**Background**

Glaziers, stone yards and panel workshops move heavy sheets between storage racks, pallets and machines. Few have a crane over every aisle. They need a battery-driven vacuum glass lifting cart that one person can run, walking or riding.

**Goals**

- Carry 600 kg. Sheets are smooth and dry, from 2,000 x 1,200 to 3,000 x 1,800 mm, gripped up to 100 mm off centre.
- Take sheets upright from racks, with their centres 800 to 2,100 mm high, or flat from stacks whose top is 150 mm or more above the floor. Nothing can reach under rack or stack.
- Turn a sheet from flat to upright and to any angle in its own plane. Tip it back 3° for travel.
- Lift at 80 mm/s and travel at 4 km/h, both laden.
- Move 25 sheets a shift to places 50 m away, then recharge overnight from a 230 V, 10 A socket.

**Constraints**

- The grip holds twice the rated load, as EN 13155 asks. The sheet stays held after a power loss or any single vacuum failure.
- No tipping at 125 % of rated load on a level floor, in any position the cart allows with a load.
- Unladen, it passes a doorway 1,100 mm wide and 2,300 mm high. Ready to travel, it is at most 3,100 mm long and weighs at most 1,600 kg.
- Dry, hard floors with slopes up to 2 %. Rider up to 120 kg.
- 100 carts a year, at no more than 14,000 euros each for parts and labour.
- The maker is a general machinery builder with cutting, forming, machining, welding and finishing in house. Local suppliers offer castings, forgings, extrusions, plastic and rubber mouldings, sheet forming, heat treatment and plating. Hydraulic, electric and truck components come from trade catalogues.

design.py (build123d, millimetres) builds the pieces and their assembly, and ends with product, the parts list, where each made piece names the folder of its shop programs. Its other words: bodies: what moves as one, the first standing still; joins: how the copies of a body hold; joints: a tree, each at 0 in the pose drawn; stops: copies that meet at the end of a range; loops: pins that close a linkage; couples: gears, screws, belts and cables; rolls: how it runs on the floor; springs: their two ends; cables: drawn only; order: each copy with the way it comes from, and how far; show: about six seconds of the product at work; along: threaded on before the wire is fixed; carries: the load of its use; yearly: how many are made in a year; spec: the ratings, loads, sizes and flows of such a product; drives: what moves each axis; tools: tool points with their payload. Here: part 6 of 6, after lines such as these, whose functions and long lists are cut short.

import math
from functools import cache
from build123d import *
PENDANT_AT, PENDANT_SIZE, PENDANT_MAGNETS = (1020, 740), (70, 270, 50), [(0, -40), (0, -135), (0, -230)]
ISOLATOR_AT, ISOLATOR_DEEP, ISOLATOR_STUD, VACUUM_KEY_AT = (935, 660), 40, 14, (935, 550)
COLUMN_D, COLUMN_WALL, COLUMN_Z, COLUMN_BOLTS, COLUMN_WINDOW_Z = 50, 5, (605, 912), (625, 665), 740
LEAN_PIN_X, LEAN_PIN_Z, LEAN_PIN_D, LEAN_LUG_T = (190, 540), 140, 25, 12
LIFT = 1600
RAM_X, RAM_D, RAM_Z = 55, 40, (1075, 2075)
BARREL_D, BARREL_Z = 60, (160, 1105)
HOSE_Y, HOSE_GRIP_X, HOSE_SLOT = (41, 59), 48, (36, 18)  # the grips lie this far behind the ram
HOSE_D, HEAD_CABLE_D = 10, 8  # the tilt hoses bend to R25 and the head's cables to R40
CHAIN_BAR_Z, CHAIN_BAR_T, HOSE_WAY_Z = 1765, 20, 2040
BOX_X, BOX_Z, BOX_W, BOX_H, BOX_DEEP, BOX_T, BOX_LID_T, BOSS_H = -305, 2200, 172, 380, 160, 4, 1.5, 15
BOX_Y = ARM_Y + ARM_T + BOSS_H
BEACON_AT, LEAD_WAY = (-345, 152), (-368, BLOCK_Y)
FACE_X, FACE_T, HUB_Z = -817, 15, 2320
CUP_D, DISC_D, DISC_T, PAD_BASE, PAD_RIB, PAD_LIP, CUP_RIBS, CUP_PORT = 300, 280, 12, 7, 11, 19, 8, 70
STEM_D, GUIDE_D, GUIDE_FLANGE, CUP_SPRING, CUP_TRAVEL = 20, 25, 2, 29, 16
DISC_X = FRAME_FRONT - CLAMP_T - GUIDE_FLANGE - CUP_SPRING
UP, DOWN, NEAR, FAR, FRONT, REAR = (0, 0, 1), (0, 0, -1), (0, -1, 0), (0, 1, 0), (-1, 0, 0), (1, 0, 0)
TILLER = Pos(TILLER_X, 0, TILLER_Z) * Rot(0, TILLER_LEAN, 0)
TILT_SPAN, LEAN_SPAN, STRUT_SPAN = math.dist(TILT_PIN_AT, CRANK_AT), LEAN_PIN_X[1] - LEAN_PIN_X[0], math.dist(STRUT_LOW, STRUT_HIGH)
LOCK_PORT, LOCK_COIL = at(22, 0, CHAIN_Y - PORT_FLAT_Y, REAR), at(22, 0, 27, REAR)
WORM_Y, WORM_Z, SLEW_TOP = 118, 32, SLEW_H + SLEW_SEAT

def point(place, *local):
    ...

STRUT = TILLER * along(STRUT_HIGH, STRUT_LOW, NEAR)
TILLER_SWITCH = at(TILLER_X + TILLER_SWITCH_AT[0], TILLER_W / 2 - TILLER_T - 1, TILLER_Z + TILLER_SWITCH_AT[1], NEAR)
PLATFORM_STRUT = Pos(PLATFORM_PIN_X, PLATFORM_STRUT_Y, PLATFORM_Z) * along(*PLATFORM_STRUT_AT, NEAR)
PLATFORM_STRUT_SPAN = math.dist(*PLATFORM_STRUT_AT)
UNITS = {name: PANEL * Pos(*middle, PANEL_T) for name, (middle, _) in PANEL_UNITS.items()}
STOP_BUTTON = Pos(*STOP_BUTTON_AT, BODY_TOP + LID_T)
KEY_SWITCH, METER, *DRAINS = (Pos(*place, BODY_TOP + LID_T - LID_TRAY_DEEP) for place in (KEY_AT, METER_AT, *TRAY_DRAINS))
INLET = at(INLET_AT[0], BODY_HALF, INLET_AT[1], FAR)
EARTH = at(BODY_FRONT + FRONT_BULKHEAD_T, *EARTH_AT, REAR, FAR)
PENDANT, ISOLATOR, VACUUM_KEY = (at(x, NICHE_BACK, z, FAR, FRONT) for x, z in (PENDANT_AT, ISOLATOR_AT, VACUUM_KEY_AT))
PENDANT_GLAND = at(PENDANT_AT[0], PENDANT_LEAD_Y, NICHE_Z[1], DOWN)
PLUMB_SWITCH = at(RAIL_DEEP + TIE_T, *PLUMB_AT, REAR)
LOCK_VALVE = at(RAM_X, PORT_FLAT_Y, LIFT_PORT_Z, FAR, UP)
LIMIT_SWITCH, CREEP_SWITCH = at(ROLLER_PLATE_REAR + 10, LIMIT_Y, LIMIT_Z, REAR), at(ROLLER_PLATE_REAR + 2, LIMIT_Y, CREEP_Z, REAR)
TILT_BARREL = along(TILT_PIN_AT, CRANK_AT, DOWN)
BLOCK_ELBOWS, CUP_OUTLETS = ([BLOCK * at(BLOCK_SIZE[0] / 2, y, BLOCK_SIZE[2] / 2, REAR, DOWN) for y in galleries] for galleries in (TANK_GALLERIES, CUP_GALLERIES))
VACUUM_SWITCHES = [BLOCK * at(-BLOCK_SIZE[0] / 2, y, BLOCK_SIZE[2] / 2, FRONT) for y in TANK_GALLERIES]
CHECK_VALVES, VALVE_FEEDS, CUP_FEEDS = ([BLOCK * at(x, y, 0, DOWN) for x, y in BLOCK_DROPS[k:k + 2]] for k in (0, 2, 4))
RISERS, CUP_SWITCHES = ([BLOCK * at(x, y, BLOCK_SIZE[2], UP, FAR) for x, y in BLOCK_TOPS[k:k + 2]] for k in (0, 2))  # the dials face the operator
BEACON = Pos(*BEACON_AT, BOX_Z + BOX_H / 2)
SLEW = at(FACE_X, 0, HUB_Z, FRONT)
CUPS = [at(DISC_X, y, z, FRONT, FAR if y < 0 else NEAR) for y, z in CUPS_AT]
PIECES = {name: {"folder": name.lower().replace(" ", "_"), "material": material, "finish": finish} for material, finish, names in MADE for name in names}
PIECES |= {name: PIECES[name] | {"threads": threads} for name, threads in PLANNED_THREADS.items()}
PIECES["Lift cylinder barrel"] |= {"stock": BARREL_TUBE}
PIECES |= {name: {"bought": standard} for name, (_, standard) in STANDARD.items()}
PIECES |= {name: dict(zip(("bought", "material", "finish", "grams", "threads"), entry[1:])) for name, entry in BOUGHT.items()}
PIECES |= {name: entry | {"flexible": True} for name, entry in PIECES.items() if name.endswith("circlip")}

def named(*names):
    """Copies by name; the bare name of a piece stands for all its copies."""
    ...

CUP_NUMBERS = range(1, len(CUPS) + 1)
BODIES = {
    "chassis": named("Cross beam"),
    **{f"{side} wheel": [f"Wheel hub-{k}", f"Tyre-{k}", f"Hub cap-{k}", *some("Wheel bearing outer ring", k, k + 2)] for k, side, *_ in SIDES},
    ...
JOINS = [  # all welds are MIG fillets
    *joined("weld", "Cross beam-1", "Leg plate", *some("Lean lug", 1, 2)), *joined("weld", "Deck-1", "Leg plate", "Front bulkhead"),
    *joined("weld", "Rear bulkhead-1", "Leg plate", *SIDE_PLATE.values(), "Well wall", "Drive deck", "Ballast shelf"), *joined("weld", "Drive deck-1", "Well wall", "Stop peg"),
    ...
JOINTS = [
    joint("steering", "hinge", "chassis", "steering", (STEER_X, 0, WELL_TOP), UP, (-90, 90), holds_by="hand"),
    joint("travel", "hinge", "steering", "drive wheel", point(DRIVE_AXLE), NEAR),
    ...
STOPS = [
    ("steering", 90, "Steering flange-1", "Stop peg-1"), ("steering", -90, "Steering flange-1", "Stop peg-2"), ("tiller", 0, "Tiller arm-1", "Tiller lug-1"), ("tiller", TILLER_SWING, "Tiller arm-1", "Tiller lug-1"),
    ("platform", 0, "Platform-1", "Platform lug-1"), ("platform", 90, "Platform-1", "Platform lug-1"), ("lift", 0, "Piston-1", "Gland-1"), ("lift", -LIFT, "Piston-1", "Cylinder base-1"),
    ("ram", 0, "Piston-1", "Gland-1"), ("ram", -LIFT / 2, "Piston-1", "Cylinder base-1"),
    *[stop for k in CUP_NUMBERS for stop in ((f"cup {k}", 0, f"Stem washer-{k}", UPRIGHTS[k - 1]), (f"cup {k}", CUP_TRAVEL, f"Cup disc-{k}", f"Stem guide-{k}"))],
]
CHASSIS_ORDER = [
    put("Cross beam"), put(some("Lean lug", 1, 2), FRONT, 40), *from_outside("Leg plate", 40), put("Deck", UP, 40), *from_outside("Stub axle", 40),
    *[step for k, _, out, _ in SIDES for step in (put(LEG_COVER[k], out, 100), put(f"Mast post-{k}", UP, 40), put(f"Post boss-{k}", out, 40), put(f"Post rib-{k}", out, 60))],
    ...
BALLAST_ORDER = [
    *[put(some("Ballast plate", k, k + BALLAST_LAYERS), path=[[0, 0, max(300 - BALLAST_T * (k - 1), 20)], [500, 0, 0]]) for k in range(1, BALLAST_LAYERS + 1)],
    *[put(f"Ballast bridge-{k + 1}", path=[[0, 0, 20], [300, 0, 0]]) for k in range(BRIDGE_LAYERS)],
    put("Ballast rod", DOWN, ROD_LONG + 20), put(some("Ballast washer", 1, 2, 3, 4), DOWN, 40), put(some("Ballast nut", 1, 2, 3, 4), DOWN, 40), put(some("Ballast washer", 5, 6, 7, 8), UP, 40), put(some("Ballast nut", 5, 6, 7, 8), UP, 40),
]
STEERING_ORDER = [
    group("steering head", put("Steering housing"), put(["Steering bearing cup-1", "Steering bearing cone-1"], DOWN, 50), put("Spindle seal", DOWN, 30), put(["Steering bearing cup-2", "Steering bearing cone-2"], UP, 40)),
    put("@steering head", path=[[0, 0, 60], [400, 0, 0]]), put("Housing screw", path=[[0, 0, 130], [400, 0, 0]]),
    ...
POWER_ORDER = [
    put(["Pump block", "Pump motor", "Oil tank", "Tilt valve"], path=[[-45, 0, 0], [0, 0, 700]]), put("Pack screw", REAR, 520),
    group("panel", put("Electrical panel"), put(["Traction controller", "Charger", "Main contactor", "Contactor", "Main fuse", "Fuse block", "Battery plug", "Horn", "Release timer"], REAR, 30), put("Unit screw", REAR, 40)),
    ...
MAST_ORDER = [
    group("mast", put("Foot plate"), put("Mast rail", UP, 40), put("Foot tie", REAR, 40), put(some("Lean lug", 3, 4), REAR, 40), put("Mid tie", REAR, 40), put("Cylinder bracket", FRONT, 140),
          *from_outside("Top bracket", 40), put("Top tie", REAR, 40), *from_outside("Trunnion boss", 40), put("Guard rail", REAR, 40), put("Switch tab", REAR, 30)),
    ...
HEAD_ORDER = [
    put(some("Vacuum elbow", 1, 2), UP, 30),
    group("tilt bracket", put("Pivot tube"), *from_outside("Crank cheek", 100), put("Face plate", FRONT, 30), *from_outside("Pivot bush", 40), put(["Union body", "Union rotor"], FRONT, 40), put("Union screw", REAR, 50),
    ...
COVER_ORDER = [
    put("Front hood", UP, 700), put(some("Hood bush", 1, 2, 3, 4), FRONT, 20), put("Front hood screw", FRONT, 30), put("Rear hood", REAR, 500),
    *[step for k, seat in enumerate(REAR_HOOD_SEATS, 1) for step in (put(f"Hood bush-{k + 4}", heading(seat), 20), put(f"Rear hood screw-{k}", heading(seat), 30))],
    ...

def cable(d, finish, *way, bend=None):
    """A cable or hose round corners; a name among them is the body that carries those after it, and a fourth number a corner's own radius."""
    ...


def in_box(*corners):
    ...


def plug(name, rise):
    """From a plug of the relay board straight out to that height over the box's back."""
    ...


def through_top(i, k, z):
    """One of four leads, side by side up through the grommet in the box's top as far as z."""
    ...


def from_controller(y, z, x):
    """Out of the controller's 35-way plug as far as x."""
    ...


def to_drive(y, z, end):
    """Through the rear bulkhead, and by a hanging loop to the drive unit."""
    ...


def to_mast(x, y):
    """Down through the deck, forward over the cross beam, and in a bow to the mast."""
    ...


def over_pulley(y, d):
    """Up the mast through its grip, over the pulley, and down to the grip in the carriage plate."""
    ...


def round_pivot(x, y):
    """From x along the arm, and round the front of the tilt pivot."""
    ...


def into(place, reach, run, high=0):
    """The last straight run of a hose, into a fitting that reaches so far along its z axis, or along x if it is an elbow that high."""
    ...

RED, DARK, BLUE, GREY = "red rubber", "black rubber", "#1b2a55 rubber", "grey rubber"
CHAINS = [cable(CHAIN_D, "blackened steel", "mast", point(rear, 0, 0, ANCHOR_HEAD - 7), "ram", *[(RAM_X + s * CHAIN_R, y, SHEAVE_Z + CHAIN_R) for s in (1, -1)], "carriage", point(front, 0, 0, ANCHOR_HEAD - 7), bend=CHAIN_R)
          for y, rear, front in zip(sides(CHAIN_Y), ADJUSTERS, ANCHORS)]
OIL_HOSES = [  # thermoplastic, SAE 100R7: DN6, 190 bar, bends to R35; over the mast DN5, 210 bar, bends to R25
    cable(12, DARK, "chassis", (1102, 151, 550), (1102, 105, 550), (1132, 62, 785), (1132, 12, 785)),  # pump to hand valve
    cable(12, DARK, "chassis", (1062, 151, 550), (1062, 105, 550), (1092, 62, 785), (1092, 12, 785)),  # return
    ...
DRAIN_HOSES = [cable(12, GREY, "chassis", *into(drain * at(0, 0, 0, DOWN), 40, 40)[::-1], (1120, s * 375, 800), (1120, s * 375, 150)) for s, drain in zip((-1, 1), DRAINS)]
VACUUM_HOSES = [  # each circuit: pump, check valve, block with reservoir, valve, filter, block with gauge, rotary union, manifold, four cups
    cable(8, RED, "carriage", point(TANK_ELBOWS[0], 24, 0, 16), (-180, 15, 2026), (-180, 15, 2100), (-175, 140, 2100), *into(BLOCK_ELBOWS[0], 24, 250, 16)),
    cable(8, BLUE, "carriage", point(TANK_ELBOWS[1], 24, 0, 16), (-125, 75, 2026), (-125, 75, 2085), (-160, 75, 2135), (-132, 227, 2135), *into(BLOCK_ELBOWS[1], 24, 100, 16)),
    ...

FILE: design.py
POWER_CABLES = [  # 35 mm2, and 16 mm2 to the drive motor
    cable(12, RED, "chassis", (696, -205, 507), (615, -205, 507), (615, -205, 570), (645, -205, 680), (645, -205, 797), (696, -205, 797)),  # link
    cable(12, DARK, "chassis", (696, 205, 507), (615, 205, 507), (615, 205, 580), (650, 300, 748), (867, 300, 748), (867, 241.5, 743)),
    cable(12, RED, "chassis", (706, 215, 797), (706, 300, 797), (790, 302, 772), (921, 302, 772), point(ISOLATOR, ISOLATOR_STUD, 8, -ISOLATOR_DEEP - 13)),  # battery plus to the isolator
    cable(12, RED, "chassis", point(ISOLATOR, -ISOLATOR_STUD, 8, -ISOLATOR_DEEP - 13), (949, 282, 777), (867, 282, 777), (867, 241.5, 777)),  # on to the plug
    cable(12, RED, "chassis", (868, 58.5, 777), (885, 20, 778)),  # plug to fuse
    cable(12, RED, "chassis", (885, -50, 778), (930, -95, 805), (930, -129, 810)),  # fuse to main contactor
    cable(12, RED, "chassis", (930, -173, 802), (930, -173, 715), (913, 5, 660), (913, 5, 530), (913, -36, 530)),
    cable(12, RED, "chassis", (914, -44, 522), (914, -44, 480), (914, 86, 480), (914, 86, 567)),  # on to the pump contactor
    cable(12, RED, "chassis", (914, 114, 581), (914, 114, 690), (960, 214, 730), (1010, 214, 730)),
    cable(12, DARK, "chassis", (870, 58.5, 743), (882, 30, 725), (932, 20, 690), (934, -35, 640), (934, -35, 585), (918, -69, 537)),  # plug to the controller's minus
    cable(12, DARK, "chassis", (1010, 246, 730), (945, 246, 730), (945, 246, 450), (914, -72, 450), (914, -72, 522)),
    *[cable(8, "orange rubber", "chassis", (913, y, 522), (913, y, 370), *to_drive(y, 370, (1334, y + 148, 340))) for y in (-156, -128, -100)],
    cable(6, RED, "chassis", (893, 13, 778), (915, 13, 778), (915, 13, 828), (881, 13, 828)),  # battery side of the main fuse to the fuse block, 6 mm2
    cable(5, RED, "chassis", (939, -173, 810), (960, -173, 810), (950, -45, 828), (881, -45, 828)),  # behind the main contactor to the rotation's fuse, 2.5 mm2
    cable(6, DARK, "chassis", (920, -72, 530), (990, -72, 530), (990, -68, 730), (925, -15, 828), (881, -15, 828)),  # minus to the fuse block's bar, 6 mm2
    cable(6, GREY, "chassis", (881, 22, 848), (915, 22, 848), (922, 200, 800), (922, 225, 550), (935, 262, 550), point(VACUUM_KEY, 0, 0, -47)),  # vacuum fuse to its key switch and back, two cores of 1.5 mm2
    cable(8, GREY, "chassis", (870, -290, 770), (870, -290, 890), (870, -15, 890), (870, -15, 858)),  # charger to its fuse and the minus bar
    cable(7, "orange rubber", "chassis", point(INLET, -3, -3, -40), point(INLET, -3, -3, -85), (900, 270, 890), (900, -330, 890), (900, -330, 770)),  # mains, three cores of 1.5 mm2
    cable(3, "#9bbf30 rubber", "chassis", point(INLET, -3, 5, -40), point(INLET, -3, 5, -55), point(EARTH, 60, 0, 2.5), point(EARTH, 20, 0, 2.5)),  # earth
]
CONTROL_CABLES = [  # two cores or more
    cable(5, GREY, *from_controller(-140, 603, 945), (945, -72, 400), *to_drive(-72, 385, (1334, 64, 355))),  # speed sensor
    cable(5, GREY, *from_controller(-130, 603, 953), (953, -55, 400), *to_drive(-55, 385, (1370, 131, 335))),  # brake
    cable(6, GREY, *from_controller(-60, 617, 1030), (1030, 30, 640), (1230, 30, 640), (1290, 90, 560), "steering", (1360, -3, COLUMN_WINDOW_Z), (1432, -3, COLUMN_WINDOW_Z), (1433, -5, 900), (1424, -7, 962),
          "tiller", *[point(TILLER, *corner) for corner in ((-22, -7, 40), (-10, -14, 110), (-10, -14, 171))]),
    cable(3, GREY, *from_controller(-60, 603, 1040), (1040, 40, 630), (1230, 40, 630), (1290, 100, 550), "steering", (1360, 4, COLUMN_WINDOW_Z), (1426, 4, COLUMN_WINDOW_Z), (1420, 0, 895), point(TILLER_SWITCH, 0, 0, 29.5), point(TILLER_SWITCH, 0, 0, 18)),
    cable(4, GREY, "chassis", (881, -35, 848), (930, -35, 848), (960, -150, 840), (1010, -232, 820), point(KEY_SWITCH, 0, 0, -47)),  # control fuse to key
    cable(4, GREY, "chassis", point(KEY_SWITCH, 6, 3, -47), (1016, -229, 840), (1020, 55, 860), (1081, 55, 860), point(STOP_BUTTON, -4, 0, -47)),
    cable(4, GREY, "chassis", point(STOP_BUTTON, 4, 4, -47), (1089, 66, 845), (940, 30, 865), (885, -135, 865), (885, -135, 835)),  # stop button to the main contactor's coil
    cable(4, GREY, *from_controller(-120, 617, 940), (940, -130, 665), (885, -140, 690), (885, -140, 725)),  # that coil's driver
    cable(4, GREY, *from_controller(-110, 617, 968), (968, -110, 668), (968, 80, 700), (1100, 45, 830), point(STOP_BUTTON, 4, -4, -47)),  # key input, by the second contact
    cable(4, GREY, *from_controller(-140, 617, 950), (950, -298, 800), (1010, -298, 820), point(METER, 0, 0, -45)),
    cable(4, GREY, *from_controller(-120, 603, 965), (965, -200, 590), (890, -200, 600), (890, -227, 600)),  # the charger's interlock contact
    cable(4, GREY, *from_controller(-70, 617, 948), (947, -64, 650), (946, 0, 645), (930, 100, 618), (885, 100, 618), (885, 100, 592)),  # pump contactor's coil
    cable(4, GREY, *from_controller(-80, 617, 956), (956, 0, 660), (925, 95, 670), (892, 95, 670)),  # horn
    cable(4, GREY, *from_controller(-130, 617, 1025), (1090, -84, 670), (1090, -84, 705)),  # the lift spool's switches
    cable(4, GREY, *from_controller(-125, 610, 1045), (1090, -40, 660), (1090, -40, 705)),  # the lean spool's switches
    cable(5, GREY, *from_controller(-90, 617, 940), (944, -50, 690), (942, 150, 700), (935, 200, 610), point(UNITS["timer"], 0, 0, 50)),  # release buttons to the timer, and its contacts to the control cable
    cable(4, GREY, *from_controller(-135, 610, 972), (975, -145, 450), (932, -100, 425), (930, 120, 390), *to_mast(930, 120), (150, 120, 260), point(LOCK_VALVE * LOCK_COIL, 0, 0, 110),
          point(LOCK_VALVE * LOCK_COIL, 0, 0, 60)),  # the lift's lock valve
    cable(4, GREY, *from_controller(-75, 610, 978), (976, 20, 540), (968, 164, 440), *to_mast(960, 164), *into(PLUMB_SWITCH, 22, 30)),
    cable(4, GREY, *from_controller(-70, 603, 962), (960, 0, 575), (965, 165, 605), (995, 165, 600), (995, 165, 569)),  # tilt forward
    cable(4, GREY, *from_controller(-80, 603, 970), (966, 0, 560), (962, 300, 605), (995, 300, 600), (995, 300, 569)),  # tilt back
    cable(8, GREY, *from_controller(-100, 617, 978), (978, 110, 690), (985, 290, 850), point(PENDANT_GLAND, 0, 0, -75), point(PENDANT, 0, 6, PENDANT_SIZE[2] / 2)),
    cable(4, GREY, *from_controller(-90, 603, 948), (944, -10, 560), (936, 45, 535), (955, 140, 440), *to_mast(955, 140), (160, 140, 222), (150, 258, 250), (141, 258, 500), (141, 258, 1945),
          (195, 262, 1955), *into(LIMIT_SWITCH, 50, 27)),
    cable(4, GREY, *from_controller(-110, 603, 955), (980, -90, 500), (970, 152, 400), *to_mast(970, 152), *into(CREEP_SWITCH, 50, 30)),
    # The head's two cables are for continuous flexing, and bend to five diameters
    cable(HEAD_CABLE_D, DARK, "chassis", (881, 5, 848), (950, 5, 848), (950, HOSE_Y[0], 680), *to_mast(950, HOSE_Y[0]), *over_pulley(HOSE_Y[0], HEAD_CABLE_D), (-235, HOSE_Y[0], HOSE_WAY_Z), (BOX_X - 5.3, 50, 2170),
          *in_box((5.3, -30, 48)), *plug("supply", 48)[::-1]),  # four cores of 1.5 mm2
    cable(HEAD_CABLE_D, GREY, *from_controller(-100, 603, 975), (968, HOSE_Y[1], 500), *to_mast(950, HOSE_Y[1]), *over_pulley(HOSE_Y[1], HEAD_CABLE_D), (-215, HOSE_Y[1], HOSE_WAY_Z), (BOX_X + 5.3, 62, 2170),
          *in_box((-5.3, -30, 48)), *plug("control", 48)[::-1]),  # seven cores of 0.5 mm2
    *[lead for s, side in ((1, "near"), (-1, "far")) for lead in (
        cable(4, GREY, "carriage", *plug(f"{side} pump", 45), *in_box((76 * s, 20, 45), (76 * s, -60, 45), (58 * s, -91, 45))),
        cable(5, GREY, "carriage", *plug(f"{side} valve", 32), *in_box((40 * s, 37, 32))))],
    *[cable(3.5, GREY, "carriage", *plug(name, rise), *through_top(i, k, z), *into(switch, 36, run)) for name, rise, i, k, z, switch, run in (
        ("near switch", 75, 1, -1, 2407.5, VACUUM_SWITCHES[0], 15), ("far switch", 95, 1, 1, 2407.5, VACUUM_SWITCHES[1], 15),
        ("near cup switch", 80, -1, -1, 2480, CUP_SWITCHES[0], 19), ("far cup switch", 100, -1, 1, 2480, CUP_SWITCHES[1], 19))],
    cable(4, GREY, "carriage", *plug("beacon", BEACON_AT[1] - BOX_Y), point(BEACON, 0, 0, -30)),
    cable(8, GREY, "carriage", *plug("slewing motor", 75), *in_box((12, -40, 72), (0, -130, 60), (0, -265, 60)), *round_pivot(-450, 158), (-830, 325, 2100), point(SLEW, 325, WORM_Y + 6, WORM_Z), point(SLEW, 285, WORM_Y + 6, WORM_Z)),
]

product = {
    "name": "Counterbalanced vacuum sheet lifter, 600 kg",
    "yearly": 100,
    "pieces": PIECES,
    "bodies": BODIES,
    "joins": JOINS,
    "joints": JOINTS,
    "stops": [{"joint": name, "at": value, "between": between} for name, value, *between in STOPS],
    "loops": [{"between": ["lean rod", "mast"], "at": [LEAN_PIN_X[0], 0, LEAN_PIN_Z], "axis": list(FAR)},
              {"between": ["tilt rod", "head"], "at": point(TILT_BARREL, TILT_SPAN, 0, 0), "axis": list(FAR)},
              {"between": ["gas spring rod", "steering"], "at": point(STRUT, STRUT_SPAN, 0, 0), "axis": list(FAR)},
              {"between": ["platform spring rod", "chassis"], "at": point(PLATFORM_STRUT, PLATFORM_STRUT_SPAN, 0, 0), "axis": list(FAR)}],
    "couples": [{"follows": "ram", "drive": "lift", "ratio": 0.5, "cable": True}],  # the ram drives, and the chains double its travel
    "rolls": {"along": list(FRONT), "wheels": [["travel", "Drive tyre-1"], ["near wheel", "Tyre-1"], ["far wheel", "Tyre-2"]], "driven_by": "travel"},
    "springs": [{"copy": f"Cup spring-{k}", "from": [f"cup {k}", point(cup)], "to": ["frame", point(cup, 0, 0, -CUP_SPRING)]} for k, cup in zip(CUP_NUMBERS, CUPS)],
    # Only travel has a brake; seat valves on the cylinders hold lift, lean and tilt, and the worm holds the rotation
    # Lean and tilt are rated at 160 bar, their peaks at the pump's 180; with its friction the lift needs 98 bar for 600 kg, and its own relief valve opens at 115, near 750 kg
    # Travel gives its rated torque up to 4 km/h and runs 6 km/h empty, but 1 km/h once the carriage is 200 mm up; laden, the truck is for level floors, to 3 %
    "drives": [{"joint": "travel", "by": ["Drive gearbox-1", "Drive wheel hub-1"], "rated": 160, "peak": 400, "speed": 509, "brake": True},
               {"joint": "lean", "by": ["Lean cylinder barrel-1", "Lean cylinder rod-1"], "rated": 14600, "peak": 16400, "speed": 2, "brake": True},
               {"joint": "lift", "by": ["Lift cylinder barrel-1", "Piston-1"], "rated": 9300, "peak": 10100, "speed": 80, "brake": True},
               {"joint": "tilt", "by": ["Tilt cylinder barrel-1", "Tilt cylinder rod-1"], "rated": 3600, "peak": 4050, "speed": 6, "brake": True},
               {"joint": "rotation", "by": ["Slewing housing-1", "Slewing ring-1"], "rated": 800, "peak": 1200, "speed": 3.5, "brake": True}],
    "tools": [{"on": "Hub plate-1", "at": [DISC_X - DISC_T - PAD_RIB, 0, HUB_Z], "payload_kg": 600}],
    "carries": [{"on": named("Cup disc"), "newtons": 5900}],
    # Supply: two 12 V 150 Ah batteries in series, through the 300 A isolator in the niche, which cuts everything without a tool, and the 350 A battery plug.
    # Mains, 230 V, 3 A: from the inlet to the charger only; the frame has its own earth screw. The charger feeds the battery through a 30 A fuse.
    # Power rail, 24 V, 225 A fuse, switched by the 250 A main contactor: traction controller (drive motor, 80 A, 200 A peak, by three phase cables) and pump contactor (pump motor, 110 A).
    # Rotation rail, 24 V, 15 A fuse, also behind the main contactor: by its own core of the head's supply cable, across the relay board to the slewing drive's driver (8 A, limited to 12 A).
    # Control rail, 24 V, 10 A fuse, through key switch and stop button: the main contactor's coil and the controller's logic, so the button cuts every drive, lets the brake fall in and shuts the lift's lock valve.
    #   Controller outputs, each by its own lead: brake, both contactor coils, lock valve (0.8 A), two tilt solenoids, horn, meter; by the control cable: the two ways of rotation, and grip.
    #   Controller inputs: speed sensor, tiller head, tiller switch, lift limit switch, creep switch, plumb switch, raise and lower at the lift spool, back and forward at the lean spool, pendant,
    #     and the charger's interlock, which blocks the drives while it is plugged in.
    #   The lock valve opens only for lowering or for a raise that is allowed, so a pump that runs for lean or tilt can't raise the carriage; the limit switch forbids raising alone.
    #   After a grip, raising, lean, tilt, rotation and travel need the control cable's "held" signal, which is live only while both cup switches are closed: a blown fuse or a broken core reads as no vacuum.
    #     Lowering stays free. Raising, tilt either way, forward lean and travel also need the plumb switch, which opens when the mast tips forward of plumb, by its cylinder or by the floor's slope.
    #   Release needs both shrouded buttons of the pendant for 2 s: one feeds the timer, whose two contacts feed each valve's coil by a core of its own; the other closes the return of timer and coils.
    #     No core of the control cable carries a steady supply.
    # Vacuum rail, 24 V, 4.5 A, from its own 15 A fuse and key switch ahead of main fuse and stop button, so the cups stay drawn: the relay board, by the head's supply cable.
    #   Relay board: a 5 A fuse for each circuit; its reservoir's switch runs its pump (2 A) from -60 to -70 kPa, and its cup switch opens at -55 kPa.
    #   From grip to release the beacon sounds while either cup switch is open; it runs from either fuse, or from the board's 9 V cell. Switched off, the valves stay as they are and the reservoirs hold.
    "cables": CHAINS + OIL_HOSES + DRAIN_HOSES + VACUUM_HOSES + POWER_CABLES + CONTROL_CABLES,
    "order": CHASSIS_ORDER + POWER_ORDER + STEERING_ORDER + BALLAST_ORDER + MAST_ORDER + HEAD_ORDER + COVER_ORDER,
    "show": [{"move": {"tiller": 40, "travel": 270, "tilt": 90}, "seconds": 1.4}, {"move": {"lift": -LIFT}, "seconds": 1.4}, {"move": {"lift": -500, "lean": 3}, "seconds": 1.1},
             {"move": {"tilt": 0, "rotation": 90, "travel": 0}, "seconds": 1.4}, {"move": {"lift": 0, "lean": 0, "rotation": 0, "steering": 40, "tiller": 0}, "seconds": 1.2}],
    "spec": {"grams": 1600000, "volts": 24,
             "loads": [{"in": "Lift cylinder barrel-1", "bar": 180}],
             "flows": [{"of": "oil", "bar": 180, "in": point(LOCK_VALVE * LOCK_PORT, 0, 0, 12), "out": [RAM_X, 0, BARREL_Z[0] + 100], "bore": 4},
                       *[{"of": "air", "bar": 0.7, "in": point(fitting, 0, 0, 18), "out": point(elbow, 22, 0, 16), "bore": 4} for fitting, elbow in zip(VALVE_FEEDS, BLOCK_ELBOWS)],
                       *[{"of": "air", "bar": 0.7, "in": point(elbow, 22, 0, 16), "out": point(valve, 0, 0, 30), "bore": 4} for elbow, valve in zip(BLOCK_ELBOWS, CHECK_VALVES)],
                       *[{"of": "air", "bar": 0.7, "in": point(outlet, 0, 0, 18), "out": point(feed, 0, 0, 18), "bore": 4} for outlet, feed in zip(CUP_OUTLETS, CUP_FEEDS)]]},
}
